**Kick-off: collaborative robot arm for wet workshops**

Our dealers lose orders in small machine shops and packing rooms. Parts there are loaded by hand, everything gets wet, and there is no space for a fence. We need a six-axis collaborative robot arm that dealers can sell, install and repair themselves.

**Targets**
- 1,000 a year, at a works cost below €14,000, so that dealers can list it near €35,000.
- Payload 10 kg including the gripper, centred on the tool axis, with its centre of mass up to 50 mm beyond the mounting face.
- With the tool pointing straight down, the mounting face serves points 400 to 1,000 mm from the base axis, from base level to 500 mm above it.
- Every joint turns at 110°/s or more. The base turns ±180°. Repeatability is ±0.1 mm.
- People work beside it: ISO 10218-1 and ISO/TS 15066. It notices contact on any moving link, can be led by hand, and holds its pose when power fails.
- IP67, with coolant and dust.
- Ethernet, 24 V at 1.5 A, signals and two 4 mm air lines reach the tool. Nothing hangs outside.
- Folded, it stays within 600 mm wide and 1,200 mm high. Mass is 65 kg at most.
- A dealer's fitter exchanges a failed joint on site with hand tools.

**Given interfaces**
- Stand: four M12 on a 198 mm square, and two 10 mm pins.
- Tool: ISO 9409-1-50-4-M6.
- Our existing cabinet: six 200 V servo amplifiers, 1 kW in all, through one size 16B connector with 72 contacts.

**Our limits**
We are a machine builder with our own machining and assembly. Tooling for any one piece may cost €25,000 at most, and two fitters build each arm.

---

**1. The worst pose sets the loads.** Stretched out level, the payload sits 700 + 500 + 170 + 50 = 1,420 mm from the shoulder axis J2 and gives 139 N·m. I budget 30 kg of links beyond J2, centred at 0.74 m, for another 220 N·m. J2 must therefore hold about 360 N·m. The same sum gives about 122 N·m at the elbow (J3), 35 at the forearm's twist (J4) and 24 at the wrist (J5).

**2. Links of 700 and 500 mm.** The hardest point is 1,000 mm out and 500 mm up. With the shoulder at 275 mm, it needs 1,063 mm from shoulder to wrist. A straight elbow is singular, so I keep about a tenth in hand and make the sum 1,200. Two links of 600 would fold the wrist back onto the shoulder. With 700 and 500 the folded wrist axis stays 200 mm above the shoulder's, and the forearm clears the shoulder cover by more than 40 mm. A person's arm reaching through needs 120 mm (ISO 13854), so at work the cabinet keeps the elbow at least 25° open. The wrist axis is then 325 mm from the shoulder's. The shoulder cover takes 113 of that and the wrist ring 73, which leaves 139. The tightest required point needs the elbow 30° open. The hand needs a limit of its own: turned in toward the shoulder, its flange comes within about 85 mm of the cover, and a gripper nearer. The cabinet must therefore also stop hand and gripper 120 mm short of the shoulder.

**3. The arm folds past itself.** The upper arm stands 189 mm to one side of the base axis, the forearm comes back over that axis, and the wrist stands 162 mm to the other side. A forked upper arm would be stiffer, but the forearm could not swing through it without a much wider fork. Only about 90 mm lie between the two tubes, less than an arm's 120, so the squeeze there has to be measured against ISO/TS 15066.

**4. Three housings with two drives each.** Six separate joint cans would mean six shells and six covers to seal. Instead, shoulder, elbow and wrist each hold two drives at right angles under one slanted cover, which opens onto the backs of both. The price is tight packing: J2's brake passes 1.5 mm over J1's encoder. J1 therefore gets a longer ring, which holds its drive lower in the base.

**5. Touch is measured behind the gear.** Motor current is free, but the gears pass only 74 %. At J2, lifting at full stretch, that hides 360 / 0.74 − 360 = 126 N·m, or about 90 N at the tool. Each joint therefore has a spoked steel torque sensor between output bearing and link. Gauges on opposite spokes cancel the tilting moment, and two separate channels let the cabinet compare readings.

**6. Strain wave gears in four sizes.** A repeatability of 0.1 mm at 1,420 mm is 15 arc seconds. A planetary gear with one arc minute of play would already give 0.4 mm. Six tailored drives would cost more, so the cost aim leads to four sizes. Rated torque is motor × ratio × 0.74:

| Joints | Motor, ratio | Rated | Held |
|---|---|---|---|
| J1, J2 (L) | 3.2 N·m, 160 | 379 N·m | 360 at J2 |
| J3 (M) | 1.8 N·m, 120 | 160 N·m | 122 |
| J4 (N) | 0.6 N·m, 100 | 44 N·m | 35 |
| J5, J6 (S) | 0.44 N·m, 120 | 39 N·m | 24 at J5 |

- A motor shut in a sealed joint can carry roughly 12 to 16 kPa of shear in its air gap. Size L has 3.2 / (2π × 0.03375² × 0.034) = 13 kPa.
- J1's crossed roller bearing sees the 360 N·m as tilt. It may carry 450, and dents only at 1,750, against J2's peak of 840.
- J4 could just use size S by torque, but its bearing would carry about 85 N·m of tilt at rest, close to the 90 that size S allows, and 330 at J3's peak, where size S dents at 220. Size N allows 200 and dents at 700.
- J2's 5 N·m spring brake faces 360 / 160 = 2.3 N·m, even if the gear had no friction.

**7. A drive is a cartridge.** For on-site exchange, each drive is built on its own aluminium ring, which is also the gear case. Eight screws and a dowel fix it to the housing. The torque leaves the gear through small bolt circles. At size L, eight M8 screws at some 27 kN each, on a 28 mm radius with friction of 0.15, hold about 900 N·m. That barely covers the 840 peak. Diamond-coated shims raise friction to about 0.5 and triple it.

**8. Cast aluminium links with 5 mm walls.** Carbon tubes would save mass, but they need bonded metal ends and don't suit €14,000. Pressure dies for pieces this large exceed €25,000. I use cored sand castings in A356-T6. At the upper arm's slim end (radius 45, wall 5) the section modulus is 26,900 mm³, so even J2's full peak of 840 N·m gives only 31 MPa, about half of the 60 that this alloy bears in fatigue when sand-cast.

**9. Water meets a seal at every gap.**
- At each joint a greased rubber lip in the link runs on a stainless face plate. It points outward, so water presses it on.
- O-rings seal rings, plates and tool flange.
- Covers and caps stand on a 1.2 mm lip that squeezes a 1 mm gasket to 0.8, however hard the fitter tightens.

**10. All lines run through the drives.** Bores of 30, 24, 20 and 17 mm take power, signals and air. Slip rings would not carry air, and the base needs only ±180°. The lines are loose, greased cores, gripped at both ends of each drive. At J3, turned 290°, the outermost cores, some 10 mm off the axis, wind about 51 mm round over a length of 178 mm and need about 4 % more length. I give 5 %. The harness has four parts, which part at 14, 11 and 9 couplings under the three covers.

**11. Hand and base.** Three buttons near the tool serve hand guiding. Beside them are two M12 sockets and two air ports. The 7075 tool flange carries the ISO face. The base has the 198 mm square, two pin holes and the 16B connector, of whose 72 contacts 69 are used.

**Making**
- Base, three housings, upper arm, forearm, button housing: cored sand castings, milled; painted white.
- Collar, covers, caps, hatch: gravity die castings. They draw from a steel mould without sand cores, and the moulds stay small.
- Rings, motor housings, seal plates: turned from 6061-T6. Gear bore and output bearing seat are cut in one chucking.
- Shafts and torque sensors: turned from 42CrMo4; bearing seats and seal lands ground.
- Face plates, closing plates, cable clamps, junctions: laser-cut stainless sheet.
- Gaskets: die-cut NBR.
- Bought: gear sets, bearings, frameless motors, brakes, encoders, seals, connectors.

**Assembly**
1. Build each motor with brake, encoder and rear cable clamp.
2. Join it to ring, gear and output bearing; add output shaft, sensor and board.
3. Set two drives into each housing, then face plates and couplings.
4. Screw the shoulder to the base from below.
5. Add the upper arm, screwed through its lower cap opening.
6. Build elbow, collar, forearm, wrist, hand and flange aside, and screw this group on through the upper cap opening. Feed each harness part through as its link goes on.
7. Plug in under each cover before it closes, then test for leaks, brakes and load.

For service, brake and encoder come off a drive's back under the cover; in the shoulder, J2's must come off before J1's. In the elbow, both encoders come off first, then J3's brake, then J4's. The whole drive comes out once its link is off, and then the glued face plate that covers the ring's eight screws. A joint without its brake lets the links beyond it fall, and the whole arm weighs 58 kg. Each dealer therefore gets a sling and a 250 kg hand hoist on a portable frame, which carry the load before a brake, a link or the base comes loose.

**Check against the brief**
- Payload: met by calculation at J3, J4 and J5. J2 is the tightest, at 95 % of its rating, and isn't shown yet: link mass, gear efficiency and motor torque are estimates. Before release the links must be weighed and the sealed motor run hot; if it falls short, J2 needs a longer motor.
- Reach: met; out to 1,145 mm at 500 mm height, more at base level. At 400 mm out the wrist is still at least 365 mm from the shoulder, against 200 folded.
- Speed: rated 130°/s at J1 and J2, 180 at J3 and J4, 250 at J5 and J6. Lifting at full stretch and 130°/s takes 360 × 2.27 / 0.74 = 1.1 kW, above the cabinet's steady 1 kW. At 110°/s it takes 0.93 kW before motor losses, and losses above 7 % would break the limit there too. J2's speed under full load is therefore open: the losses and the cabinet's short-time power have to be worked out, then tested. If they don't fit, the cabinet needs a stronger supply.
- Base rotation: met, ±210°.
- Repeatability, contact detection, hand guiding, IP67, conformity with ISO/TS 15066: to be tested.
- Conformity with ISO 10218-1: missed until the safety-rated limits of joints and hand are worked out, and then to be tested.
- Holding without power: met by calculation, to be tested.
- Lines to the tool: met, all inside up to the sockets and ports at the hand.
- Folded size: met, about 540 mm wide and 1,070 mm high.
- Mass: met on the budget of 58 kg; to be weighed.
- Stand, tool and cabinet interfaces: met, except that the cabinet's 1 kW is open, as under speed.
- Joint exchange: hand tools suffice beside the hoist, but the time is to be tested, as is parting and resealing the face plate on site. J4 is awkward: four of its five link screws are reached through a 56 × 66 mm window. For J1 the arm must come off its stand, since its link screws are turned from below.
- Works cost: not costed. Four drive sizes and cast links serve it.
- Tooling: not costed. Sand patterns and small moulds serve the limit.
- Two fitters for each arm: to be tested. Drives and harness parts are built aside. The hours measured will show how many pairs 1,000 arms a year take.

Some hazards stay open. There are no hard stops, so the controller must protect the cables; torn, these could put 200 V on the arm. Before release the cabinet must therefore limit every joint's range by a safety-rated function, which must also hold the elbow's 25° and the hand's 120 mm at work. This need is missed: whether one encoder a joint is enough for it has to be worked out. J2 and J4 have their full range only once the elbow has opened, which the cabinet must enforce as well. The model still lacks the safety-rated joint limits and the hand's limit at the shoulder.

design.py (build123d, millimetres) builds the pieces and their assembly, and ends with product, the parts list, where each made piece names the folder of its shop programs. Its other words: bodies: what moves as one, the first standing still; joins: how the copies of a body hold; joints: a tree, each at 0 in the pose drawn; after: joints that move first; couples: gears, screws, belts and cables; cables: drawn only; order: each copy with the way it comes from, and how far; show: about six seconds of the product at work; stands: false if it is held, hung or bolted down; mounted: what a wall, door or bench holds; part_of: the larger machine; yearly: how many are made in a year; spec: the ratings, loads, sizes and flows of such a product; drives: what moves each axis; tools: tool points with their payload; unit: two parts of one bought reducer or screw. Part 1 of 3:

FILE: design.py
"""Six-axis collaborative robot arm for 10 kg, IP67: three housings with two hollow strain wave drives each, and a torque sensor in every joint."""

import math
from bisect import bisect
from functools import cache
from itertools import accumulate
from types import SimpleNamespace as Sizes

from build123d import *


# ---------------------------------------------------------------- the arm
SHOULDER_HEIGHT, UPPER_ARM, FOREARM, WRIST_OFFSET, FLANGE_REACH = 275, 700, 500, 162, 170
SHOULDER = Pos(0, 0, SHOULDER_HEIGHT)
ELBOW = SHOULDER * Pos(0, 0, UPPER_ARM)
FOREARM_END = ELBOW * Pos(0, 0, -FOREARM)
WRIST = FOREARM_END * Pos(WRIST_OFFSET, 0, 0)

WALL, COVER_WALL, STOCK = 5, 4, 2  # cast walls, and the stock in cast seats
FIT, EASY_FIT, BOND, GLUE_FIT, LEAD = 0.02, 0.08, 0.025, 0.01, 0.5  # on the radius: play, play beside a dowel, glue gap, the same on a ground seat; lead-in chamfer
GEAR_FIT, GROUND_FIT = 0.005, 0.003  # on the radius: the fine-bored and the ground seats that centre the gear's cam within 0.02
RING_WIDTH, FACE_PLATE_T, SPIGOT = 13, 1.5, 3
GASKET_T, GASKET_GAP, STOP_LIP = 1, 0.8, 1.2  # a cover stands on its lip, which holds the gasket and lets it be squeezed by a fifth
O_CORD, O_WIDTH, O_DEPTH = 2, 2.7, 1.5
THIN_CORD, THIN_WIDTH, THIN_DEPTH = 1, 1.35, 0.75  # the O-rings of the gears
SEAL_SEAT, SEAL_SHOULDER, SEAL_GAP, SEAL_WASHER_T = 4, 3, 4.5, 1

# Screws by their thread: pitch, clearance hole, counterbore, head, key
PITCH = {2: 0.4, 2.5: 0.45, 3: 0.5, 4: 0.7, 5: 0.8, 6: 1, 8: 1.25, 12: 1.75}
CLEAR = {2.5: 2.9, 3: 3.4, 4: 4.5, 5: 5.5, 6: 6.6, 8: 9, 12: 14}
SINK = {3: 6.5, 4: 8, 5: 10, 6: 11, 8: 14, 12: 26}
HEAD = {2.5: 4.5, 3: 5.5, 4: 7, 5: 8.5, 6: 10, 8: 13, 12: 18}
KEY = {2.5: 2, 3: 2.5, 4: 3, 5: 4, 6: 5, 8: 6, 12: 10}


# ---------------------------------------------------------------- the four drive sizes
# A drive's z runs from the back of its rigid gear ring to the output, its x away from the other drive in the housing.
ENCODER_T, CLAMP_T, GRIP_LIP, GEAR_PILOT, BRAKE_PILOT, INNER_SEAL_T = 7, 1.5, 2, 2, 1, 4
BOARD_T, LOW_SPACER, HIGH_SPACER, SPACER_D, SPOKES, GAUGE_T = 1.6, 3, 5, 5, 8, 0.3
CHANNELS = {"A": (45, 225), "B": (135, 315)}  # each channel has a gauge on two opposite spokes, in whose sum the tilting moment cancels
COIL_GAP, STATOR_STEP = 2.5, 0.8  # the air all round the 200 V end turns, and the shoulder on which the stator stands
LEAD_AT, ENCODER_PLUG, BUS_SOCKETS, LINK_EARTH_AT = 60, (4, 7, 8), (90, 270), 270
SHIM_T, BEARING_FLOAT, CODE_RING_T, CODE_SCREW = 0.15, 0.5, 4, Sizes(m=2, length=4)


def drive_size(**sizes):
    s = Sizes(**sizes)
    s.bearing_z = s.cup_length - s.boss_t + 2
    s.bearing_top = s.bearing_z + s.bearing_w
    s.sensor_z = s.bearing_top + s.flange_t
    s.sensor_top = s.sensor_z + s.sensor_t
    s.rim_top = s.sensor_top - SHIM_T * s.rim_shim
    s.board_z = s.sensor_top - LEAD + LOW_SPACER
    s.link_clamp_z = s.board_z + BOARD_T + HIGH_SPACER
    s.stack_top = -s.plate_t - COIL_GAP - s.end_turns
    s.stack_z = s.stack_top - s.stack
    s.back_wall = s.stack_z - s.end_turns - COIL_GAP
    s.motor_z = s.back_wall - s.rear[2] - 1.5
    s.brake_z = s.motor_z - s.brake_t
    s.encoder_z = s.brake_z - ENCODER_T
    s.nose_top = s.cam_w + 2
    s.front_top = s.nose_top - INNER_SEAL_T - 0.5
    s.front_z = s.front_top - s.front[2]
    s.inner_seal = (*s.front[:2], INNER_SEAL_T)
    s.sleeve_r, s.bore_r, s.post_r = s.gear_r + 4, s.tube_r - s.tube_wall, s.hub_r - 3
    s.tube_seat = 3 * s.tube_r  # the guide tube's socket holds its free end clear of the rotor shaft
    s.spoke_r = (s.hub_r + s.rim_r) / 2
    s.lead_r, s.lead_hole = s.stator_r - 2.5 - s.lead_d / 2, s.lead_d + 1.5
    s.plug_r, s.brake_bolts = s.encoder_r - 2.5, min(s.brake_r - 3.5, s.stator_r - 2.5)
    return s


# motor_nm: what the motor gives for good, shut in its sealed joint
# tilt: the moment that the crossed roller bearing may carry, and the one that dents it, in N m; rim_shim: a friction shim lies between the sensor's rim and the link
L = drive_size(
    name="L", gear=40, ratio=160, motor_nm=3.2, peak=840, amps=6, brake_nm=5, lead_d=6, tilt=(450, 1750),
    gear_r=67.5, gear_pilot=53.5, spline_w=21, cup_r=50.5, cup_wall=0.9, cup_length=53, boss_r=36, boss_t=8, clamp_t=4, cam_w=15,
    bearing_w=24, race_r=47, pilot_r=19, flange_t=3, tube_r=16, tube_wall=1, front=(35, 44, 5, "6707"), rear=(45, 55, 6, "6709"),
    hub_r=37, rim_r=46.5, sensor_r=60, sensor_t=16, spoke=6, board_r=42, bus_r=30, web_t=12, dowel=5, rim_shim=True,
    nose_r=24.5, seal=(65, 75, 5), plate_t=8, plate_rim=4.5, motor_flange=12, stator_r=52, gap_r=34, rotor_seat=25, stack=34, end_turns=7,
    brake_r=40, brake_t=17, brake_seat=21.5, encoder_r=31, encoder_seat=19.5, register_r=73, flange_depth=18, lip_r=85, plate_bolts=77,
    case=Sizes(m=6, length=80, r=60, n=12, sunk=6.5), cup=Sizes(m=8, length=25, r=28, n=8), hub=Sizes(m=8, length=25), rim=Sizes(m=8, length=25, r=53, n=6),
    cam=Sizes(m=4, length=20, r=28.5, n=4), ring=Sizes(m=6, length=16, r=85, n=8), brake_screw=30,
    grams=Sizes(spline=1080, cup=290, cam=520, outer=1150, inner=900, stator=1280, rotor=400, brake=490, disc=50))
M = drive_size(
    name="M", gear=32, ratio=120, motor_nm=1.8, peak=430, amps=3.5, brake_nm=2.2, lead_d=5, tilt=(310, 1000),
    gear_r=55, gear_pilot=43.5, spline_w=17, cup_r=40.5, cup_wall=0.7, cup_length=44, boss_r=29, boss_t=7, clamp_t=3, cam_w=12,
    bearing_w=22, race_r=38, pilot_r=16.5, flange_t=3, tube_r=13, tube_wall=1, front=(30, 37, 4, "6706"), rear=(35, 44, 5, "6707"),
    hub_r=28, rim_r=36.5, sensor_r=46.5, sensor_t=14, spoke=4, board_r=33, bus_r=25, web_t=10, dowel=4, rim_shim=True,
    nose_r=20.5, seal=(55, 63, 5), plate_t=8, plate_rim=3.5, motor_flange=12, stator_r=42.5, gap_r=27, rotor_seat=20, stack=30, end_turns=6,
    brake_r=36, brake_t=15, brake_seat=17, encoder_r=26, encoder_seat=15.5, register_r=60, flange_depth=16, lip_r=71, plate_bolts=63.5,
    case=Sizes(m=5, length=70, r=50, n=12, sunk=5.5), cup=Sizes(m=6, length=20, r=22, n=8), hub=Sizes(m=6, length=20), rim=Sizes(m=6, length=20, r=41.5, n=6),
    cam=Sizes(m=3, length=16, r=24, n=4), ring=Sizes(m=5, length=16, r=68.5, n=8), brake_screw=30,
    grams=Sizes(spline=560, cup=150, cam=240, outer=730, inner=510, stator=785, rotor=215, brake=300, disc=35))
N = drive_size(  # sized by its bearing, which carries forearm, wrist and load: 85 N m at rest, 330 at the peak of J3
    name="N", gear=25, ratio=100, motor_nm=0.6, peak=120, amps=1.6, brake_nm=1.2, lead_d=3.5, tilt=(200, 700),
    gear_r=45, gear_pilot=34.5, spline_w=14, cup_r=31.5, cup_wall=0.6, cup_length=37, boss_r=24, boss_t=6, clamp_t=3, cam_w=9,
    bearing_w=18, race_r=30.5, pilot_r=14, flange_t=3, tube_r=11, tube_wall=1, front=(25, 32, 4, "6705"), rear=(30, 37, 4, "6706"),
    hub_r=25, rim_r=33.5, sensor_r=44, sensor_t=12, spoke=3, board_r=30, bus_r=22, web_t=12, dowel=4, rim_shim=False,
    nose_r=17.5, seal=(45, 52, 4), plate_t=7, plate_rim=3.5, motor_flange=11, stator_r=34, gap_r=21.5, rotor_seat=17, stack=16, end_turns=5,
    brake_r=31, brake_t=12, brake_seat=14.5, encoder_r=22, encoder_seat=13.5, register_r=49, flange_depth=14, lip_r=59, plate_bolts=53,
    case=Sizes(m=4, length=60, r=40, n=12, sunk=4.5), cup=Sizes(m=5, length=16, r=19.5, n=8), hub=Sizes(m=5, length=16), rim=Sizes(m=6, length=35, r=39, n=5),
    cam=Sizes(m=2.5, length=12, r=20, n=4), ring=Sizes(m=4, length=16, r=56, n=8), brake_screw=25,
    grams=Sizes(spline=330, cup=85, cam=120, outer=430, inner=250, stator=285, rotor=55, brake=175, disc=20))
S = drive_size(
    name="S", gear=20, ratio=120, motor_nm=0.44, peak=105, amps=1.4, brake_nm=0.9, lead_d=3.5, tilt=(90, 220),
    gear_r=35, gear_pilot=27, spline_w=10, cup_r=25, cup_wall=0.6, cup_length=33, boss_r=19, boss_t=5, clamp_t=2, cam_w=8,
    bearing_w=16, race_r=23, pilot_r=11, flange_t=2, tube_r=9, tube_wall=0.5, front=(20, 25, 4, "ET2520"), rear=(25, 32, 4, "6705"),
    hub_r=20, rim_r=28.5, sensor_r=37.5, sensor_t=10, spoke=3, board_r=26, bus_r=20.5, web_t=8, dowel=3, rim_shim=False,
    nose_r=13.5, seal=(37, 47, 4), plate_t=7, plate_rim=3.5, motor_flange=7, stator_r=26, gap_r=16.5, rotor_seat=13.5, stack=20, end_turns=4.5,
    brake_r=28, brake_t=12, brake_seat=12, encoder_r=19, encoder_seat=11, register_r=46, flange_depth=14, lip_r=55, plate_bolts=45,
    case=Sizes(m=3, length=50, r=31, n=12, sunk=5.5), cup=Sizes(m=4, length=12, r=15, n=6), hub=Sizes(m=4, length=16), rim=Sizes(m=4, length=16, r=33, n=6),
    cam=Sizes(m=2.5, length=10, r=16, n=4), ring=Sizes(m=4, length=16, r=53, n=8), brake_screw=25,
    grams=Sizes(spline=140, cup=45, cam=70, outer=230, inner=140, stator=195, rotor=40, brake=145, disc=15))
DRIVE_SIZES = (L, M, N, S)


# ---------------------------------------------------------------- the six joints
# face: from the housing's centre to the ring; r: of the ring; bulge: its swelling; seat: the face's z in the drive; mark: where the zero mark lies
def joint(name, size, centre, way, face, r, seat, housing, link, piece, turns, speed, bulge=None, mark=None, gap=SEAL_GAP):
    j = Sizes(**locals())
    j.plane = Plane(Vector(way) * (face - seat), x_dir=(0, 0, 1) if way[0] else (1, 0, 0), z_dir=way)
    j.frame = centre * j.plane.location
    j.plate_z = seat + RING_WIDTH
    j.skirt_z = j.plate_z + FACE_PLATE_T + gap
    j.mouth, j.ring, j.rim_edge = face, f"{piece} ring", 0
    j.motor_turn = 0 if way[0] else 240  # brings the leads of both motors of a housing out on the same side
    return j


SIDE, DOWN = (-1, 0, 0), (0, 0, -1)
J1 = joint("J1", L, SHOULDER, DOWN, 100, 96, -34, "shoulder", "base", "Shoulder", 210, 130, mark=-90)
J2 = joint("J2", L, SHOULDER, SIDE, 96, 96, -14, "shoulder", "upper arm", "Shoulder", 180, 130, mark=-90)
J3 = joint("J3", M, ELBOW, SIDE, 84, 77, -16, "elbow", "upper arm", "Elbow", 290, 180, bulge=Sizes(r=94, way=90, half=30, corner=20), mark=90)  # its mark lies at the back
J4 = joint("J4", N, ELBOW, DOWN, 94, 64, -3, "elbow", "forearm", "Forearm", 210, 180, bulge=Sizes(r=76, way=90, half=24, corner=18), mark=-90)
J5 = joint("J5", S, WRIST, SIDE, 85, 61, -27, "wrist", "forearm", "Wrist", 180, 250, bulge=Sizes(r=73, way=25, half=24, corner=18), mark=-55)
J6 = joint("J6", S, WRIST, DOWN, 52, 59, 6, "wrist", "hand", "Hand", 210, 250, gap=3.5)  # its ring lies sunk in the housing
J1.ring, J1.rim_edge = "Base ring", 0.3  # longer than that of J2: it holds its drive low, so that the brake of J2 passes over the encoder
J6.mouth, HAND_R = J6.face + RING_WIDTH + FACE_PLATE_T, 66
JOINTS = (J1, J2, J3, J4, J5, J6)
BULGE_SCREWS = Sizes(inset=6, apart=16)
MARK_W, MARK_DEEP, MARK_LONG = 5, 1.5, 11
WRIST_MARK_AT, HAND_MARK_AT = 90, 180

# ---------------------------------------------------------------- covers and caps
# at, lean: the seat's centre and its slant from upright; bolts: the screw circle; pairs: the screws that share a scallop
RIM_T, COVER_SCREW, COVER_SEAT, BOSS_R, BOSS_DEEP, SCALLOP_R, SCALLOP_DRAFT = 6, 12, 5, 6, 14, 6, 5
CAP_PAIRS = [(30, 90), (150, 210), (270, 330)]
SHOULDER_LID = Sizes(at=(24.5, 0, 24.5), lean=45, r=106, high=61, bolts=98, pairs=[(0, 45), (90, 135), (180, 225), (270, 315)])
ELBOW_LID = Sizes(at=(17, 12, 17), lean=45, r=99, high=55, bolts=91, pairs=[(-30, 30), (90, 150), (210, 270)])
WRIST_LID = Sizes(at=(2, 0, 45), lean=30, r=83, high=100, bolts=75, pairs=[(-60, 0), (60, 120), (180, 240)])
LOWER_LID = Sizes(at=(-244, 0, -5), lean=-104, r=78, high=56, bolts=70, pairs=CAP_PAIRS)
UPPER_LID = Sizes(at=(-229.5, 0, UPPER_ARM + 6), lean=-75, r=61, high=41, bolts=53.5, pairs=CAP_PAIRS)
FOREARM_LID = Sizes(at=(-35, 0, -1), lean=-105, r=51, high=35, bolts=44, pairs=CAP_PAIRS)
WRIST_DOME = [(0, 0, 83, 83), (20, -3, 75, 80.5), (42, -7, 65.5, 75), (62, -13, 55, 65), (78, -17.5, 45, 53), (90, -19.5, 34, 39), (97, -20, 23, 25), (100, -20, 16, 16.5)]  # height, shift, half axes
LAMP_X, LAMP_D, FITTING_THREAD, RESUME_D, RESUME_AT, RESUME_LEAN = -20, 29, 16, 22, (42, 0, 60), 52

# ---------------------------------------------------------------- links
UPPER_ARM_X, UPPER_ARM_R = -189, (57.5, 45)  # the tube's axis; its radius at J2 and at J3
FOREARM_R, FOREARM_TAPER, FOREARM_FLANGE = 51, 0.056, 17
WEB_NOTCH = Sizes(r=41, w=28, high=24)  # the harness's way over the web of J5
COLLAR_END = N.sensor_top + N.web_t
SEAM = FOREARM - (J4.face - J4.seat + COLLAR_END)
HATCH_X, HATCH_Z, HATCH_WINDOW, HATCH_FRAME, HATCH_SEAM = -31, (211, 310), (56, 66), 12, 0.4
HATCH_POCKET = (40, 70)  # the hollow in the hatch
HATCH_SCREWS = [(side * y, z) for y, z in ((26, 221), (31, 300)) for side in (1, -1)]
HATCH_LAND, HATCH_NOTCH = 2, Sizes(w=14, length=8.5, deep=14.5, corner=3)  # the lands on which the hatch stands, and its room for a screw's head
# The five screws of the J4 sensor go square through the forearm's flange and the collar, inside the seam's O-ring. Their heads lie level with the end of the hatch
SEAM_SEAT, SEAM_DOWEL, SEAM_O_RING = HATCH_Z[1], Sizes(d=5, length=16, spots=[(N.rim.r, 0)]), 45
SEAM_UNDERCUT = Sizes(d=44, width=4, r=22.7, angles=(36, 100, 260, 324))  # where a disc cutter faces the seats behind the flange

FOOT, FOOT_T, FOOT_CORNER, BOLT_SQUARE, BOLT_SEAT, NECK_Z, BASE_WALL = 231, 18, 20, 198, 16.5, 108, 8
POCKET_FROM, STEP_AT, STEP_Z, STEP_HOLE = 81, (87, 56), 42, (97, 68)
DATUM = Sizes(w=30, h=17, y=116.5)
FOOT_DOWELS = Sizes(d=10, deep=12, spots=[(99, 68), (-99, -68)])  # two pins in the stand bring the robot back to its place
WINDOW_CORNER, WINDOW_LAND = 9, 1.5  # an O-ring lies round each window, behind that land
SIDE_PAD = Sizes(w=100, z=43, h=62, window=(72, 36), screws=[(x, y) for x in (-43, 43) for y in (-24, 24)], t=3)
REAR_PAD = Sizes(w=134, z=59, h=106, window=(110, 76), screws=[(x, y) for x in (-59, 0, 59) for y in (-45.5, 45.5)], t=4, y=118)
BOTTOM = Sizes(r=97, opening=80, o_ring=82.5, sunk=5.5, bolts=90, flange=14, t=3)
NECK_FLAT, NECK_PLATE, TAG_PLATE, TAG_FLAT, TAG_Z = 92, Sizes(w=53, h=12, pitch=44), Sizes(w=24, h=15, pitch=13), 95, -89
CONNECTOR = Sizes(w=113, h=43, high=29, y=-16, window=(82, 35), screws=[(x, y) for x in (-51.5, 51.5) for y in (-16, 16)], contacts=(12, 6), pitch=(5.6, 4.4))  # bulkhead housing of size 16B
REAR_SOCKETS, REAR_PORTS, EARTH_SPOTS = [(-42, 22), (-18, 22)], [(24, 22), (42, 22)], [(-63, -20), (63, -20)]
BATTERY, BATTERY_STUDS, STUD_FLANGE = (54, 31, 17), 62, 0.8  # two AA cells of 14.5 x 50.5 in their case

HAND_WAIST, HAND_FLATS, HAND_ROOM, HAND_END_WALL, HAND_OPENING = 54, 51, 43, 8, 30
FLANGE_R, FLANGE_T, FLANGE_NECK, FLANGE_BOLTS, FLANGE_SUNK = 41, 14, 38, 33, 5.5
FLANGE_FACE = FLANGE_REACH - J6.face + J6.seat
HAND_END, BUTTON_Z = FLANGE_FACE - FLANGE_T, J6.skirt_z + 60
FACETS = [42 + 40 * k for k in range(9)]
BUTTONS, TOOL_SOCKETS, AIR_FACET, BUTTON_D, BUTTON_THREAD, PORT_THREAD = FACETS[:3], FACETS[3:5], FACETS[5], 26, 20, 8
BUTTON_BOARD_R, BUTTON_BOARD_POSTS, BUTTON_BOARD_Z = 28, [(-8.5, 0), (8.5, 0)], HAND_END - SPIGOT - LOW_SPACER
BUTTON_PLUG_R, BUS_PLUG_AT, COVER_PLUG_AT, BUTTON_PLUGS = 21, 350, 40, [a + 180 for a in BUTTONS]

# ---------------------------------------------------------------- the lines of the harness, and the junction in each housing
# A line is a bundle of loose, greased ETFE cores or shielded pairs, drawn as one cable of its diameter
POWER_COUPLING = Sizes(name="Power coupling", w=19, h=13, length=36)
MOTOR_COUPLING = Sizes(name="Motor coupling", w=10, h=7, length=24)
SIGNAL_COUPLING = Sizes(name="Signal coupling", w=10, h=6, length=24)
AIR_COUPLING = Sizes(name="Air coupling", w=8, h=8, length=24)
MOTOR_LEAD, SIGNAL, AIR, WIRE = "orange plastic", "black rubber", "blue plastic", "grey plastic"
LANE_R, LANE_PITCH = 5.3, 360 / 7


def line(d, finish, coupling, r, place):
    """r, place: its lane in the bundle. Seven lanes lie round the middle one, and seven more in their gaps."""
    return Sizes(d=d, finish=finish, coupling=coupling, lane=(r, 90 + place * LANE_PITCH))


LINES = {
    "J1": line(L.lead_d, MOTOR_LEAD, POWER_COUPLING, 10.5, 1.5), "J2": line(L.lead_d, MOTOR_LEAD, POWER_COUPLING, 10.5, 5.5),  # 4 x 1 and 2 x 0.25 mm2
    "J3": line(M.lead_d, MOTOR_LEAD, MOTOR_COUPLING, 9, 0.5),  # 4 x 0.75 and 2 x 0.14 mm2
    "J4": line(N.lead_d, MOTOR_LEAD, MOTOR_COUPLING, 8.5, 6.5),  # this and the next two 4 x 0.34 and 2 x 0.14 mm2
    "J5": line(S.lead_d, MOTOR_LEAD, MOTOR_COUPLING, LANE_R, 1), "J6": line(S.lead_d, MOTOR_LEAD, MOTOR_COUPLING, LANE_R, 2),
    "shoulder encoders": line(3.5, WIRE, SIGNAL_COUPLING, 8.5, 2.5), "elbow encoders": line(3.5, WIRE, SIGNAL_COUPLING, 8.5, 4.5),  # a pair for each axis, supply and battery
    "wrist encoders": line(3.5, WIRE, SIGNAL_COUPLING, LANE_R, 5), "sensors": line(2.5, SIGNAL, SIGNAL_COUPLING, LANE_R, 0),  # a pair for each channel, and supply
    "Ethernet": line(4, "green plastic", SIGNAL_COUPLING, 0, 0), "tool": line(3.5, SIGNAL, SIGNAL_COUPLING, LANE_R, 6),
    "air 1": line(4, AIR, AIR_COUPLING, LANE_R, 3), "air 2": line(4, AIR, AIR_COUPLING, LANE_R, 4),
    "cover": line(2.5, WIRE, SIGNAL_COUPLING, LANE_R, 1),  # lamp and resume button; from the wrist on, in the lane that J5 leaves
    "earth": line(3.2, "#9acd32 plastic", None, 8.2, 3.5)}  # 2.5 mm2
FLAG_Y, FLAG_BEND, FIRST_ROW, WINDOW_PLAY = 12, 1.5, 14, 0.2
EARTH_STUD, BRANCH_D, TERMINAL_T = Sizes(inset=6, y=2.5), 2, 0.8  # a housing's earth stud, from the outer end of its junction's tab; the wire of 1 mm2 that leads to it; a ring terminal


def junction(j, x0, x1, pitch, *rows):
    """The cable clamp of the upright drive has a flag from x0 to x1, with rows of couplings."""
    slots = {name: (x0 + (x1 - x0) * (k + 0.5) / len(row), FIRST_ROW + n * pitch) for n, row in enumerate(rows) for k, name in enumerate(row)}
    j.junction = Sizes(x0=x0, x1=x1, slots=slots, top=max(z + LINES[name].coupling.h / 2 for name, (_, z) in slots.items()) + 4)


junction(J1, 21, 71.5, 13, ["sensors", "wrist encoders", "J5", "J6"], ["tool", "elbow encoders", "J4", "J3"], ["Ethernet", "air 1", "air 2", "shoulder encoders"], ["J1", "J2"])
junction(J4, 17, 46, 11, ["sensors", "Ethernet"], ["wrist encoders", "air 1"], ["tool", "air 2"], ["J5", "J6"], ["elbow encoders", "J4"], ["J3"])
junction(J6, 15, 43, 12, ["sensors", "Ethernet"], ["tool", "air 1"], ["cover", "air 2"], ["wrist encoders", "J6"], ["J5"])


# ================================================================ helpers: places, turned sections, holes
def polar(r, degrees):
    return r * math.cos(math.radians(degrees)), r * math.sin(math.radians(degrees))


def circle_of(r, count, start=0):
    return [polar(r, start + 360 * k / count) for k in range(count)]


def staggered(screws):
    return circle_of(screws.r, screws.n, 180 / screws.n)


def mirrored(spots):
    """The same spots, seen from behind."""
    return [(x, -y) for x, y in spots]


def front(z, plane=Plane.XY):
    """The plane at z that looks along the axis."""
    return plane.offset(z)


def back(z, plane=Plane.XY):
    """The plane at z that looks against the axis."""
    return Plane(plane.offset(z).origin, x_dir=plane.x_dir, z_dir=-plane.z_dir)


def radial(r, degrees, z, plane=Plane.XY):
    """The plane that looks outward at that radius and angle; its x runs along the axis."""
    out = plane.x_dir * polar(1, degrees)[0] + plane.y_dir * polar(1, degrees)[1]
    return Plane(plane.offset(z).origin + out * r, x_dir=plane.z_dir, z_dir=out)


def leaning(at, degrees):
    c, s = polar(1, degrees)
    return Plane(at, x_dir=(c, 0, -s), z_dir=(s, 0, c))


def lid_plane(lid):
    return leaning(lid.at, lid.lean)


def seen_from(origin, j):
    """A drive's plane in the coordinates of a link."""
    return Plane(origin.inverse() * j.frame)


def chamfered(corners):
    """The (r, z) points of an outline whose corners are (r, z) or (r, z, chamfer)."""
    points = []
    for before, (r, z, *size), after in zip(corners[-1:] + corners, corners, corners[1:] + corners[:1]):
        toward = lambda p: (r + size[0] * (p[0] - r) / math.dist(p[:2], (r, z)), z + size[0] * (p[1] - z) / math.dist(p[:2], (r, z)))
        points += [toward(before), toward(after)] if size else [(r, z)]
    return points


def half_section(corners):
    with BuildSketch(Plane.XZ) as sketch:
        Polygon(*chamfered(corners), align=None)
    return sketch.sketch


def band(r0, r1, z0, z1, edge=0):
    return [(r, z, edge) if edge else (r, z) for r, z in ((r0, z0), (r1, z0), (r1, z1), (r0, z1))]


@cache
def turned(*corners):
    with BuildPart() as part:
        revolve(half_section(list(corners)), Axis.Z)
    return part.part


def recess(plane, r, deep, above=1):
    """A round seat with its lead-in, sunk into a plane."""
    return plane * turned((0, -deep), (r, -deep), (r, -LEAD), (r + LEAD + above, above), (0, above))


def beyond(plane, r, reach=150):
    return Solid.make_cylinder(r, reach, plane)


def drilled(plane, spots, d, deep, above=0):
    return Sizes(kind="drill", plane=plane, spots=spots, d=d, deep=deep, above=above, through=True, steps=[(d, deep)])


def sunk(plane, spots, d, deep, above=0):
    return Sizes(kind="flat", plane=plane, spots=spots, d=d, deep=deep, above=above, through=False, steps=[(d, deep)])


def reamed(plane, spots, d, deep, through=False):
    return Sizes(kind="ream", plane=plane, spots=spots, d=d, deep=deep, above=0, through=through, steps=[(d, deep)] + [(d - 0.2, deep + 1)] * (not through))


def tapped(plane, spots, m, deep, through=False, pitch=None):
    pitch = pitch or PITCH[m]
    return Sizes(kind="tap", plane=plane, spots=spots, d=m, deep=deep, above=0, through=through, pitch=pitch, steps=[(m, deep)] + [(m - pitch, deep + 2 * pitch)] * (not through))


def drill(holes):
    """Cuts groups of holes out of the piece that is being built."""
    for step in (0, 1):
        tools = [Solid.make_cylinder(d / 2, deep + h.above, Plane(h.plane.from_local_coords((*spot, h.above)), x_dir=h.plane.x_dir, z_dir=-h.plane.z_dir))
                 for h in holes for d, deep in h.steps[step:step + 1] for spot in h.spots]
        if tools:
            add(tools, mode=Mode.SUBTRACT)


def zero_mark(plane, start, end):
    with BuildPart() as groove:
        with BuildSketch(plane.offset(-MARK_DEEP)):
            SlotCenterPoint(((start + end) / 2, 0), (end, 0), MARK_W)
        extrude(amount=MARK_DEEP + 3)
    return groove.part


# ================================================================ the flowing skins
# A form gives the distance of a point from a link's skin, negative inside. The skin and the room in it are lofted through its sections.
def ease(t):
    t = min(max(t, 0), 1)
    return t * t * (3 - 2 * t)


def blend(a, b, size):
    """Two bodies joined with a fillet of about that size."""
    near = max(size - abs(a - b), 0) / size
    return min(a, b) - near * near * size / 4


def trim(a, b, size):
    """What two bodies share, with its edge rounded."""
    return -blend(-a, -b, size)


def barrel(r, bulge, u, v):
    """A joint's barrel across its axis: a circle, or one with flanks that run out to a wider arc."""
    rho = math.hypot(u, v)
    if not bulge:
        return rho - r
    off = abs((math.degrees(math.atan2(v, u)) - bulge.way + 180) % 360 - 180) - bulge.half
    (along, across), lobe = polar(rho, off), bulge.r - bulge.corner
    slope = (r - bulge.corner) / lobe
    flank = math.sqrt(1 - slope * slope)
    run = flank * along - slope * across
    if off < 0:
        return rho - bulge.r
    if run > flank * lobe:
        return math.hypot(along - lobe, across) - bulge.corner
    return across * flank + along * slope - r if run > 0 else rho - r


def over_lid(lid, x, y, z):
    """Distance from a cover's axis, and height over its seat."""
    c, s = polar(1, lid.lean)
    x, y, z = x - lid.at[0], y - lid.at[1], z - lid.at[2]
    return math.hypot(x * c - z * s, y), x * s + z * c


def housing_form(side, down, down_r, lid, depth, corner, fillet_size):
    """Two barrels at right angles, and a bowl of that depth under the cover."""
    def form(x, y, z):
        rho, high = over_lid(lid, x, y, z)
        k, ball = math.hypot(rho / lid.r, high / depth), math.hypot(rho, max(high, 0)) - lid.r
        bowl = (k - 1) * k / math.hypot(rho / lid.r**2, high / depth**2) if k > 0.01 else -depth
        barrels = blend(trim(barrel(side.r, side.bulge, z, y), x - 15, 40), trim(barrel(down_r, down.bulge, x, -y), z - 25, 40), corner)
        rim = ease(1 + high / 16)
        return (1 - rim) * blend(barrels, bowl, fillet_size) + rim * ball
    return form


def hub_form(lid, r, axis_z, swell, x, y, z):
    """A link's hub: the cap's rim at one end, swelling to the joint's radius at the other."""
    squash = 1 + (1 / abs(polar(1, lid.lean)[1]) - 1) * (1 - swell)
    side = math.hypot(y, (z - lid.at[2] - (axis_z - lid.at[2]) * swell) * squash) - lid.r - (r - lid.r) * swell
    return trim(side, over_lid(lid, x, y, z)[1] - 22, 22)


def upper_arm_form(x, y, z):
    hubs = min(hub_form(LOWER_LID, J2.r, 0, ease((x + 174) / 30), x, y, z), hub_form(UPPER_LID, J3.r, UPPER_ARM, ease((x + 174) / 46), x, y, z))
    tube = math.hypot(x - UPPER_ARM_X, y) - UPPER_ARM_R[0] - (UPPER_ARM_R[1] - UPPER_ARM_R[0]) * z / UPPER_ARM
    return blend(hubs, trim(tube, abs(z - UPPER_ARM / 2) - UPPER_ARM / 2 + 15, 30), 20)


def forearm_radius(z):
    return FOREARM_R - FOREARM_TAPER * max(HATCH_Z[1] - 10 - z, 0)


def forearm_form(x, y, z):
    tube = trim(math.hypot(x, y) - forearm_radius(z), 15 - z, 30)
    return blend(hub_form(FOREARM_LID, J5.r, 0, ease((x - 6) / 52), x, y, z), tube, 18 + 10 * ease(x / 40))


def on_skin(form, wall, start, way):
    """Where a ray from inside meets the skin, or the room's face a wall inside it."""
    gap = lambda t: form(*(p + t * q for p, q in zip(start, way))) + wall
    a, fa = 0, gap(0)
    while (fb := gap(b := a + max(-0.7 * fa, 2))) < 0:
        a, fa = b, fb
    for _ in range(6):
        t = a - fa * (b - a) / (fb - fa)
        if abs(ft := gap(t)) < 1e-5:
            break
        a, fa, b, fb = (t, ft, b, fb) if ft < 0 else (a, fa, t, ft)
    return [p + t * q for p, q in zip(start, way)]


def skin_section(form, wall, x, z, x0, z0, x1, z1, per_quarter=12, rays=120):
    """The closed section round (x, z) that runs toward (x0, z0) inside the link's bend and (x1, z1) outside it."""
    inner, outer = Vector(x0 - x, 0, z0 - z).normalized(), Vector(x1 - x, 0, z1 - z).normalized()
    (ax, _, az), (bx, _, bz) = (inner - outer) / 2, (inner + outer) / 2
    spot = lambda t: on_skin(form, wall, (x, 0, z), ((ax + bx * math.cos(t)) * math.cos(t), math.sin(t), (az + bz * math.cos(t)) * math.cos(t)))
    fine = [spot(k * math.tau / rays) for k in range(rays + 1)]
    run = [0, *accumulate(map(math.dist, fine, fine[1:]))]
    count, step = 4 * per_quarter, run[-1] / (4 * per_quarter)
    marks = [step * ((k + per_quarter / 2) % count) for k in range(count + 1)]
    turns = [((i := bisect(run, s) - 1) + (s - run[i]) / (run[i + 1] - run[i])) * math.tau / rays for s in marks]
    tangent = lambda t, on: (Vector(spot(t + 0.005 * on)) - Vector(spot(t))).normalized() * (on * step)
    quarters = [turns[k:k + per_quarter + 1] for k in range(0, count, per_quarter)]
    return Wire([Edge.make_spline([spot(t) for t in q], [tangent(q[0], 1), tangent(q[-1], -1)], parameters=list(range(per_quarter + 1)), scale=False) for q in quarters])


@cache
def lofted(form, rows, wall=0):
    """rows: a section's centre, inner and outer point, and the number of sections since the row before."""
    stations = [rows[0][:6]]
    for a, b in zip(rows, rows[1:]):
        stations += [[p + (q - p) * k / b[6] for p, q in zip(a[:6], b[:6])] for k in range(1, b[6] + 1)]
    for _ in range(8):  # even out the steps
        stations[1:-1] = [[(p + 2 * q + r) / 4 for p, q, r in zip(*three)] for three in zip(stations, stations[1:], stations[2:])]
    return Solid.make_loft([skin_section(form, wall, *station) for station in stations])


def housing(side, down, down_r, lid, depth, corner, fillet_size):
    a, b, r, q, c = side.mouth, down.mouth, side.r, down_r, 1 + corner / 40
    (x0, _, z0), (x1, _, z1), (x, _, z) = (lid_plane(lid).from_local_coords(p) for p in ((-lid.r, 0, 0), (lid.r, 0, 0), (0, 0, lid.r)))
    rows = ((-a - 24, 0, -a - 24, -r, -a - 24, r, 0), (-a + 4, 0, -q - 14 * c, -r, -a, r, 6), (-45, 0, -q - 7 * c, -r - c, x0 + 8, z0 + 8, 13), (-12, -12, -q - 3 * c, -r - 3 * c, x, z, 13),
            (0, -40, -q - c, -r - 7 * c, x1 + 8, z1 + 8, 13), (0, -b - 4, -q, min(-r - 14 * c, -b - 4), q, -b - 4, 13), (0, -b - 30, -q, -b - 30, q, -b - 30, 6))
    return Sizes(side=side, down=down, lid=lid, rows=rows, form=housing_form(side, down, down_r, lid, depth, corner, fillet_size))


SHOULDER_SHELL = housing(J2, J1, J1.r, SHOULDER_LID, 118, 8, 18)
ELBOW_SHELL = housing(J3, J4, J4.r, ELBOW_LID, 85, 26, 20)
WRIST_SHELL = housing(J5, J6, HAND_R, WRIST_LID, 55, 14, 20)
UPPER_ARM_ROWS = (
    (-104, 0, -104, 96, -104, -96, 0), (-130, 0, -110, 96, -132, -96, 4), (-168, 0, -119, 97, -180, -82, 8), (-190, 5, -125, 100, -245, -75, 7),
    (-195, 35, -129, 105, -278, 40, 8), (-190, 70, -131, 114, -250, 80, 11), (-189, 110, -133, 128, -245, 112, 5), (-189, 160, -133, 160, -245, 160, 3),
    (-189, 260, -133, 260, -245, 260, 3), (-189, 460, -140, 460, -238, 460, 4), (-189, 560, -141, 560, -237, 560, 3), (-189, 605, -141, 595, -237, 605, 3),
    (-190, 648, -139, 610, -238, 640, 5), (-192, 675, -135, 617, -260, 675, 10), (-190, 698, -129, 621, -232, 760, 8), (-170, 700, -121, 623, -180, 766, 7),
    (-125, 700, -106, 623, -125, 777, 7), (-88, 700, -88, 623, -88, 777, 4))
FOREARM_ROWS = (
    (74, 0, 74, 61, 74, -61, 0), (45, 0, 60, 63, 45, -59, 6), (15, 0, 53, 65, 5, -51, 7), (0, 3, 48, 68, -40, -45, 6), (-2, 22, 44, 73, -62, 25, 8),
    (0, 48, 41, 81, -42, 58, 8), (0, 85, 39, 96, -39, 85, 5), (0, 130, 42, 130, -42, 130, 3), (0, 250, 48, 250, -48, 250, 8), (0, 340, 51, 340, -51, 340, 13))


# ================================================================ what the castings share
# The inside corners of the cores are drawn sharp, where a patternmaker rounds them to R3
def lid_spots(lid):
    return [polar(lid.bolts, a) for pair in lid.pairs for a in pair]


def lid_bosses(lid):
    return [Solid.make_cylinder(BOSS_R, BOSS_DEEP + STOCK + 2, Plane(lid_plane(lid).from_local_coords((*spot, -BOSS_DEEP)), z_dir=lid_plane(lid).z_dir)) for spot in lid_spots(lid)]


def lid_holes(lid):
    return [tapped(lid_plane(lid), lid_spots(lid), 4, 8.5)]


def ring_dowel(s):
    return [polar(s.ring.r, 90)]


def rim_spots(s):
    return circle_of(s.rim.r, s.rim.n, 180)


def rim_dowel(s):
    return [polar(s.rim.r, 90)]


def seat_holes(j):
    """In a housing's face: the screws and the dowel of the ring."""
    s, face = j.size, front(j.seat, j.plane)
    return [tapped(face, staggered(s.ring), s.ring.m, s.ring.m + 5), reamed(face, ring_dowel(s), s.dowel, 6)]


def seat_cuts(j):
    """In a housing's face: the register of the ring, with the recess of its O-ring."""
    s, face = j.size, front(j.seat, j.plane)
    return [beyond(face.offset(j.mouth - j.face), 200), recess(face.offset(-O_DEPTH), s.register_r, s.flange_depth, 0.5), beyond(face.offset(-O_DEPTH), s.register_r + O_WIDTH, 5)]


def web_hole_r(s):
    return s.board_r + 1.5


def link_walls(j, plane, reach):
    """Inside a link's hub: the lip that takes the joint seal, and the web that takes the torque sensor."""
    s = j.size
    return [plane * turned(*band(s.lip_r - SEAL_SHOULDER, 120, j.skirt_z - 30, j.skirt_z + SEAL_SEAT + 3)),
            plane * turned(*band(web_hole_r(s), reach, s.sensor_top - STOCK, s.sensor_top + s.web_t + 1.5))]


def link_cuts(j, plane):
    s = j.size
    return [beyond(back(j.skirt_z, plane), 125), recess(back(j.skirt_z, plane), s.lip_r, SEAL_SEAT + SEAL_GAP - j.gap), recess(back(s.sensor_top - STOCK, plane), s.sensor_r, STOCK)]


def link_holes(j, plane):
    """In a link's web: from the sensor's side the screw holes and the dowel hole, from the far side the seats of the heads."""
    s, spots = j.size, rim_spots(j.size)
    face = back(s.sensor_top, plane)
    return [drilled(face, mirrored(spots), CLEAR[s.rim.m], s.web_t + 2), reamed(face, mirrored(rim_dowel(s)), s.dowel, 5),
            sunk(front(s.sensor_top + s.web_t, plane), spots, SINK[s.rim.m], 0, 2.5)]


def link_earth_r(s):
    return web_hole_r(s) + 4.5


def earth_holes(j, plane):
    """In a link's web, from the far side: a bare seat and a thread for the earth wire."""
    s = j.size
    seat, spot = front(s.sensor_top + s.web_t, plane), [polar(link_earth_r(s), LINK_EARTH_AT)]
    return [sunk(seat, spot, 10, 0, 2.5), tapped(seat, spot, 4, s.web_t + 0.5, True)]


# ================================================================ shoulder, elbow and wrist housings
def housing_room(shell):
    with BuildPart() as room:
        add(lofted(shell.form, shell.rows, WALL))
        for j in (shell.side, shell.down):
            add(j.plane * turned(*band(j.size.register_r - STOCK, (j.bulge or j).r + 12, j.seat - j.size.flange_depth, j.seat + 60)), mode=Mode.SUBTRACT)
        add(lid_bosses(shell.lid), mode=Mode.SUBTRACT)
    return room.part


def make_housing(shell):
    with BuildPart() as part:
        add(lofted(shell.form, shell.rows))
        add(housing_room(shell), mode=Mode.SUBTRACT)
        add(beyond(lid_plane(shell.lid), 140), mode=Mode.SUBTRACT)
        for j in (shell.side, shell.down):
            add(seat_cuts(j), mode=Mode.SUBTRACT)
        drill(seat_holes(shell.side) + seat_holes(shell.down) + lid_holes(shell.lid))
    return part.part


TAG_PLANE = Plane((TAG_FLAT, 0, TAG_Z), x_dir=(0, 1, 0), z_dir=(1, 0, 0))
J6_MARK = radial(HAND_R, WRIST_MARK_AT, J6.plate_z + FACE_PLATE_T, J6.plane)


def plate_spots(plate):
    return [(-plate.pitch / 2, 0), (plate.pitch / 2, 0)]


def tag_holes():
    return [tapped(TAG_PLANE, plate_spots(TAG_PLATE), 3, 6)]


def make_shoulder_housing():
    with BuildPart() as part:
        add(make_housing(SHOULDER_SHELL))
        with BuildSketch(TAG_PLANE):
            Rectangle(60, TAG_PLATE.h + 1)
        extrude(amount=5, mode=Mode.SUBTRACT)
        drill(tag_holes())
    return part.part


def make_elbow_housing():
    return make_housing(ELBOW_SHELL)


def make_wrist_housing():
    with BuildPart() as part:
        add(make_housing(WRIST_SHELL))
        add(recess(front(J6.plate_z + FACE_PLATE_T, J6.plane), J6.r + 0.3, J6.mouth - J6.face), mode=Mode.SUBTRACT)
        add(zero_mark(J6_MARK, -MARK_LONG, 4), mode=Mode.SUBTRACT)
    return part.part


# ================================================================ upper arm, collar, forearm
LOWER_HUB, UPPER_HUB, WRIST_HUB = seen_from(SHOULDER, J2), seen_from(SHOULDER, J3), seen_from(FOREARM_END, J5)
LOWER_MARK, UPPER_MARK, COLLAR_MARK, WRIST_MARK = (radial(j.r, j.mark, j.skirt_z, hub) for j, hub in ((J2, LOWER_HUB), (J3, UPPER_HUB), (J4, Plane.XY), (J5, WRIST_HUB)))
HATCH_PLANE = Plane((HATCH_X, 0, 0), x_dir=(0, -1, 0), z_dir=SIDE)
SEAM_PLANE = front(SEAM)
HATCH_MID, HATCH_LENGTH = sum(HATCH_Z) / 2, HATCH_Z[1] - HATCH_Z[0]


def upper_arm_room():
    with BuildPart() as room:
        add(lofted(upper_arm_form, UPPER_ARM_ROWS, WALL))
        add(link_walls(J2, LOWER_HUB, 88) + link_walls(J3, UPPER_HUB, 72), mode=Mode.SUBTRACT)
        add(lid_bosses(LOWER_LID) + lid_bosses(UPPER_LID), mode=Mode.SUBTRACT)
    return room.part


def make_upper_arm():
    with BuildPart() as part:
        add(lofted(upper_arm_form, UPPER_ARM_ROWS))
        add(upper_arm_room(), mode=Mode.SUBTRACT)
        add([beyond(lid_plane(lid), lid.r + 18) for lid in (LOWER_LID, UPPER_LID)], mode=Mode.SUBTRACT)
        add(link_cuts(J2, LOWER_HUB) + link_cuts(J3, UPPER_HUB), mode=Mode.SUBTRACT)
        add([zero_mark(mark, -4, MARK_LONG) for mark in (LOWER_MARK, UPPER_MARK)], mode=Mode.SUBTRACT)
        drill(link_holes(J2, LOWER_HUB) + earth_holes(J2, LOWER_HUB) + link_holes(J3, UPPER_HUB) + earth_holes(J3, UPPER_HUB) + lid_holes(LOWER_LID) + lid_holes(UPPER_LID))
    return part.part

def forearm_holes():
    return Sizes(seam=[drilled(SEAM_PLANE, rim_spots(N), CLEAR[N.rim.m], FOREARM_FLANGE), reamed(SEAM_PLANE, SEAM_DOWEL.spots, SEAM_DOWEL.d, SEAM_DOWEL.length / 2)],
                 hatch=[tapped(HATCH_PLANE, HATCH_SCREWS, 4, 8.5)])


def forearm_room():
    with BuildPart() as room:
        add(lofted(forearm_form, FOREARM_ROWS, WALL))
        add(link_walls(J5, WRIST_HUB, 56) + lid_bosses(FOREARM_LID), mode=Mode.SUBTRACT)
        with BuildSketch(front(S.sensor_top - STOCK - 1, WRIST_HUB)), Locations((WEB_NOTCH.r, 0)):
            RectangleRounded(WEB_NOTCH.high, WEB_NOTCH.w, 6, align=(Align.MIN, Align.CENTER))
        extrude(amount=S.web_t + STOCK + 3)
        add(turned(*band(web_hole_r(N) - 4, 60, SEAM - FOREARM_FLANGE, SEAM + 30)), mode=Mode.SUBTRACT)
        # The frame under the hatch. Its ends hold the threads; beside the window it is only a wall thick, so that a ratchet swings on the screws behind it
        for deep, opening in ((HATCH_FRAME, 140), (WALL, HATCH_WINDOW[0])):
            with BuildSketch(HATCH_PLANE.offset(-deep)), Locations((0, HATCH_MID)):
                Rectangle(120, HATCH_LENGTH + 2 * WALL)
                RectangleRounded(opening, HATCH_WINDOW[1], 8, mode=Mode.SUBTRACT)
            extrude(amount=40, mode=Mode.SUBTRACT)
    return room.part


def make_forearm():
    holes = forearm_holes()
    with BuildPart() as part:
        add(lofted(forearm_form, FOREARM_ROWS))
        add(forearm_room(), mode=Mode.SUBTRACT)
        add([beyond(lid_plane(FOREARM_LID), FOREARM_LID.r + 24), *link_cuts(J5, WRIST_HUB)], mode=Mode.SUBTRACT)
        spigot_r, top = web_hole_r(N) - EASY_FIT, SEAM + SPIGOT
        add(turned((0, top), (spigot_r, top, LEAD), (spigot_r, SEAM), (70, SEAM), (70, top + 30), (0, top + 30)), mode=Mode.SUBTRACT)
        with BuildSketch(HATCH_PLANE), Locations((0, HATCH_MID)):
            Rectangle(120, HATCH_LENGTH)
        extrude(amount=30, mode=Mode.SUBTRACT)
        with BuildSketch(front(SEAM_SEAT)):
            for a in SEAM_UNDERCUT.angles:
                SlotCenterPoint(polar(SEAM_UNDERCUT.r / 2, a), polar(SEAM_UNDERCUT.r, a), SEAM_UNDERCUT.d)
        extrude(amount=-SEAM_UNDERCUT.width, mode=Mode.SUBTRACT)
        add(zero_mark(WRIST_MARK, -4, MARK_LONG), mode=Mode.SUBTRACT)
        drill(link_holes(J5, WRIST_HUB) + earth_holes(J5, WRIST_HUB) + lid_holes(FOREARM_LID) + holes.seam + holes.hatch)
    return part.part


def collar_holes():
    return link_holes(J4, Plane.XY)[:2], [reamed(front(COLLAR_END), SEAM_DOWEL.spots, SEAM_DOWEL.d, SEAM_DOWEL.length / 2 + 1)]


def collar_casting():
    """The collar as cast, in the coordinates of its drive."""
    z = J4.skirt_z
    with BuildPart() as part:
        with BuildSketch(Plane.XZ):
            with BuildLine():
                Polyline((FOREARM_R, COLLAR_END), (web_hole_r(N) - 3, COLLAR_END), (web_hole_r(N) - 2, N.sensor_top - STOCK), (N.sensor_r + 5, N.sensor_top - STOCK),
                         (N.lip_r - SEAL_SHOULDER, z), (J4.r, z), (J4.r - 0.3, z + 15))
                Spline((J4.r - 0.3, z + 15), (56.5, z + 38), (FOREARM_R, COLLAR_END), tangents=[(-0.03, 1), (-0.08, 1)])
            make_face()
        revolve()
    return part.part


def make_collar():
    web, dowel = collar_holes()
    with BuildPart() as part:
        add(collar_casting())
        add(link_cuts(J4, Plane.XY)[1:] + [recess(front(COLLAR_END), web_hole_r(N), 20), zero_mark(COLLAR_MARK, -4, MARK_LONG)], mode=Mode.SUBTRACT)
        add(turned(*band(SEAM_O_RING, SEAM_O_RING + O_WIDTH, COLLAR_END - O_DEPTH, COLLAR_END + 1)), mode=Mode.SUBTRACT)
        drill(web + dowel)
    return part.part


# ================================================================ base
BASE_HUB, BASE_TOP = seen_from(Pos(), J1), SHOULDER_HEIGHT - J1.face - (J1.skirt_z - J1.seat)
SIDE_PLANES = [Plane((side * FOOT / 2, 0, SIDE_PAD.z), x_dir=(0, side, 0), z_dir=(side, 0, 0)) for side in (1, -1)]
REAR_PLANE = Plane((0, REAR_PAD.y, REAR_PAD.z), x_dir=(-1, 0, 0), z_dir=(0, 1, 0))
NECK_PLANES = [Plane((*polar(NECK_FLAT, a), NECK_Z + 1 + NECK_PLATE.h / 2), x_dir=(*polar(1, a + 90), 0), z_dir=(*polar(1, a), 0)) for a in (0, 180, 270)]
BOTTOM_PLANE, EARTH_PLANE = back(BOTTOM.sunk), front(L.sensor_top + L.web_t, BASE_HUB)
DATUM_PLANE, BASE_MARK = Plane.XZ.offset(DATUM.y), radial(J1.r, J1.mark, J1.skirt_z, BASE_HUB)
QUARTERS = [(a, b) for a in (1, -1) for b in (1, -1)]
BOLT_SPOTS = [(a * BOLT_SQUARE / 2, b * BOLT_SQUARE / 2) for a, b in QUARTERS]
DRAFT = 1.5


def base_holes():
    return Sizes(
        top=[sunk(front(BOLT_SEAT), BOLT_SPOTS, SINK[12], 0, 2.5), tapped(front(STEP_Z), [(a * STEP_HOLE[0], b * STEP_HOLE[1]) for a, b in QUARTERS], 8, 14)],
        bottom=[drilled(back(0), BOLT_SPOTS, CLEAR[12], FOOT_T), tapped(BOTTOM_PLANE, circle_of(BOTTOM.bolts, 6), 4, 8.5), reamed(back(0), mirrored(FOOT_DOWELS.spots), FOOT_DOWELS.d, FOOT_DOWELS.deep)],
        earth=[sunk(EARTH_PLANE, EARTH_SPOTS, 18, 0, 2.5), tapped(EARTH_PLANE, EARTH_SPOTS, 4, 8.5)],
        sides=[[tapped(plane, SIDE_PAD.screws, 4, 8.5)] for plane in SIDE_PLANES], rear=[tapped(REAR_PLANE, REAR_PAD.screws, 4, 8.5)],
        neck=[[tapped(plane, plate_spots(NECK_PLATE), 3, 6)] for plane in NECK_PLANES])


def base_outside(stock=0):
    with BuildPart() as part:
        with BuildSketch(front(-stock)):
            RectangleRounded(FOOT, FOOT, FOOT_CORNER)
        extrude(amount=FOOT_T + stock, taper=DRAFT)
        with BuildSketch(front(FOOT_T)):
            RectangleRounded(FOOT - 3, FOOT - 3, FOOT_CORNER + 4)
        with BuildSketch(front(NECK_Z)):
            RectangleRounded(2 * J1.r + 2, 2 * J1.r + 2, J1.r - 4)
        loft(ruled=True)
        with BuildSketch(front(NECK_Z)):
            Circle(J1.r + 0.5)
        extrude(amount=BASE_TOP - NECK_Z + stock, taper=1.1)
        with BuildSketch(front(-stock)):  # the pads of the side plates
            Rectangle(FOOT + 2 * STOCK + 4, SIDE_PAD.w + 4)
        extrude(amount=SIDE_PAD.z + SIDE_PAD.h / 2 + stock, taper=DRAFT)
        with BuildSketch(front(-stock)), Locations((0, REAR_PAD.y / 2 + 15)):  # the connector box
            Rectangle(REAR_PAD.w + 6, REAR_PAD.y - 20)
        extrude(amount=REAR_PAD.z + REAR_PAD.h / 2 + stock, taper=DRAFT)
        with BuildSketch(front(-stock)), Locations((0, 4 - DATUM.y)):  # the datum pad
            Rectangle(DATUM.w + 1, 8 + 2 * STOCK)
        extrude(amount=DATUM.h + stock, taper=DRAFT)
        for floor, (x, y) in ((FOOT_T, (POCKET_FROM, POCKET_FROM)), (STEP_Z, STEP_AT)):  # pockets for the bolts, and steps for the shipping brackets
            for a, b in QUARTERS:
                for lift, size in ((0, 80), (90, 85)):
                    with BuildSketch(front(floor + lift)), Locations((a * (x + 40), b * (y + 40))):
                        RectangleRounded(size, size, 10)
                loft(ruled=True, mode=Mode.SUBTRACT)
    return part.part


def base_room():
    with BuildPart() as room:
        with BuildSketch(front(BOTTOM.flange)):
            RectangleRounded(FOOT - 2 * BASE_WALL, FOOT - 2 * BASE_WALL, FOOT_CORNER)
        with BuildSketch(front(NECK_Z - 4)):
            RectangleRounded(2 * (J1.r - BASE_WALL) + 2, 2 * (J1.r - BASE_WALL) + 2, J1.r - BASE_WALL - 2)
        loft(ruled=True)
        add(turned((0, -10), (BOTTOM.opening, -10), (BOTTOM.opening, 50), (J1.r - BASE_WALL, 70), (J1.r - BASE_WALL, BASE_TOP + 10), (0, BASE_TOP + 10)))
        with BuildSketch(front(BOTTOM.flange - 1)):  # walls round the pockets and behind the pads
            for x, y in ((POCKET_FROM, POCKET_FROM), STEP_AT):
                with Locations([(a * (x + 40), b * (y + 40)) for a, b in QUARTERS]):
                    RectangleRounded(80 + 2 * BASE_WALL, 80 + 2 * BASE_WALL, 16)
            with Locations((FOOT / 2, 0), (-FOOT / 2, 0), (0, REAR_PAD.y)):
                Rectangle(30, 30)
            with Locations((FOOT / 2, 0), (-FOOT / 2, 0)):
                Rectangle(30, 2 * STEP_AT[1])
            with Locations((0, REAR_PAD.y)):
                Rectangle(2 * POCKET_FROM, 30)
        extrude(amount=NECK_Z - BOTTOM.flange, mode=Mode.SUBTRACT)
        add(link_walls(J1, BASE_HUB, 160), mode=Mode.SUBTRACT)
        with BuildSketch(front(BOTTOM.sunk)), Locations(circle_of(BOTTOM.bolts, 6)):  # bosses keep the threads blind
            Circle(BOSS_R)
        extrude(amount=BOSS_DEEP - 1, mode=Mode.SUBTRACT)
        with BuildSketch(*NECK_PLANES), Locations(plate_spots(NECK_PLATE)):
            Circle(BOSS_R - 1)
        extrude(amount=-10.5, mode=Mode.SUBTRACT)
        for plane, pad, deep in [(plane, SIDE_PAD, 20) for plane in SIDE_PLANES] + [(REAR_PLANE, REAR_PAD, 32)]:
            with BuildSketch(plane.offset(-WALL)):
                RectangleRounded(pad.window[0] + 2, pad.window[1] + 1, WINDOW_CORNER)
            extrude(amount=-deep)
    return room.part


def round_window(pad, off):
    """The outline of a pad's window, so much further out."""
    with BuildSketch() as sketch:
        RectangleRounded(pad.window[0] + 2 * off, pad.window[1] + 2 * off, WINDOW_CORNER + off)
    return sketch.sketch


def make_base():
    holes = base_holes()
    with BuildPart() as part:
        add(base_outside())
        add(base_room(), mode=Mode.SUBTRACT)
        add(link_cuts(J1, BASE_HUB)[1:] + [recess(back(0), BOTTOM.r + 0.5, BOTTOM.sunk), beyond(DATUM_PLANE, DATUM.w), zero_mark(BASE_MARK, -4, MARK_LONG)], mode=Mode.SUBTRACT)
        add(turned(*band(BOTTOM.o_ring, BOTTOM.o_ring + O_WIDTH, 0, BOTTOM.sunk + O_DEPTH)), mode=Mode.SUBTRACT)
        for plane, pad in [(plane, SIDE_PAD) for plane in SIDE_PLANES] + [(REAR_PLANE, REAR_PAD)]:
            add(beyond(plane, 120), mode=Mode.SUBTRACT)
            with BuildSketch(plane):
                add(round_window(pad, 0))
            extrude(amount=-WALL - 1, mode=Mode.SUBTRACT)
            with BuildSketch(plane):
                add(round_window(pad, WINDOW_LAND + O_WIDTH))
                add(round_window(pad, WINDOW_LAND), mode=Mode.SUBTRACT)
            extrude(amount=-O_DEPTH, mode=Mode.SUBTRACT)
        with BuildSketch(*NECK_PLANES):
            Rectangle(80, NECK_PLATE.h + 1)
        extrude(amount=10, mode=Mode.SUBTRACT)
        drill(link_holes(J1, BASE_HUB) + holes.top + holes.bottom + holes.earth + holes.rear + sum(holes.sides + holes.neck, []))
    return part.part


def make_flat_plate(outline, holes, thickness):
    """A plate or gasket from z = 0 up. holes: (diameter, spots)."""
    with BuildPart() as part:
        with BuildSketch():
            add(outline)
            for d, spots in holes:
                with Locations(spots):
                    Circle(d / 2, mode=Mode.SUBTRACT)
        extrude(amount=thickness)
    return part.part


def frame_outline(size, window=None, window_y=0):
    with BuildSketch() as sketch:
        RectangleRounded(*size, min(4, size[1] / 8))
        if window:
            with Locations((0, window_y)):
                RectangleRounded(*window, 5, mode=Mode.SUBTRACT)
    return sketch.sketch


def disc_outline(r, bore=0):
    with BuildSketch() as sketch:
        Circle(r)
        if bore:
            Circle(bore, mode=Mode.SUBTRACT)
    return sketch.sketch


def pad_size(pad):
    return pad.w - 1, pad.h - 1


STUD_SPOTS, CONNECTOR_SPOTS = [(-BATTERY_STUDS / 2, 0), (BATTERY_STUDS / 2, 0)], [(x, y + CONNECTOR.y) for x, y in CONNECTOR.screws]


def make_side_plate():
    return make_flat_plate(frame_outline(pad_size(SIDE_PAD)), [(CLEAR[4], SIDE_PAD.screws)], SIDE_PAD.t)


def make_connector_plate():
    return make_flat_plate(frame_outline(pad_size(REAR_PAD), CONNECTOR.window, CONNECTOR.y),
                           [(CLEAR[4], REAR_PAD.screws), (4, CONNECTOR_SPOTS), (FITTING_THREAD, REAR_SOCKETS), (PORT_THREAD, REAR_PORTS)], REAR_PAD.t)


def make_bottom_plate():
    return make_flat_plate(disc_outline(BOTTOM.r), [(CLEAR[4], circle_of(BOTTOM.bolts, 6))], BOTTOM.t)


def make_index_plate(plate):
    """A small stainless plate on a flat beside J1."""
    return make_flat_plate(frame_outline((plate.w, plate.h)), [(CLEAR[3], plate_spots(plate))], 1)


# ================================================================ button housing and tool flange, in the coordinates of the J6 drive
BUTTON_PLANES = [radial(HAND_FLATS - 1.5, a, BUTTON_Z) for a in BUTTONS]
SOCKET_PLANES = [radial(HAND_FLATS - 3, a, BUTTON_Z) for a in TOOL_SOCKETS]
AIR_PLANE, AIR_SPOTS = radial(HAND_FLATS - 3, AIR_FACET, BUTTON_Z), [(-6, 0), (6, 0)]
FLANGE_SPOTS, FLANGE_DOWEL = circle_of(FLANGE_BOLTS, 6, 30), polar(FLANGE_BOLTS + 1, 105)
HAND_MARK = radial(HAND_R, HAND_MARK_AT, J6.skirt_z)


def hand_holes():
    fitting = lambda plane, spots, m, pitch: [sunk(plane, [(0, 0)], BUTTON_D + 1, 0, 6), tapped(plane, spots, m, 10, True, pitch)]
    return Sizes(
        end=[drilled(front(HAND_END), rim_spots(S), SINK[4] + 0.5, HAND_END_WALL + 1), tapped(front(HAND_END), FLANGE_SPOTS, 4, HAND_END_WALL + 0.5, True),
             reamed(front(HAND_END), [FLANGE_DOWEL], S.dowel, HAND_END_WALL + 0.5, True)],
        sides=[fitting(plane, [(0, 0)], BUTTON_THREAD, 1) for plane in BUTTON_PLANES] + [fitting(plane, [(0, 0)], FITTING_THREAD, 1) for plane in SOCKET_PLANES]
        + [fitting(AIR_PLANE, AIR_SPOTS, PORT_THREAD, 0.75)])
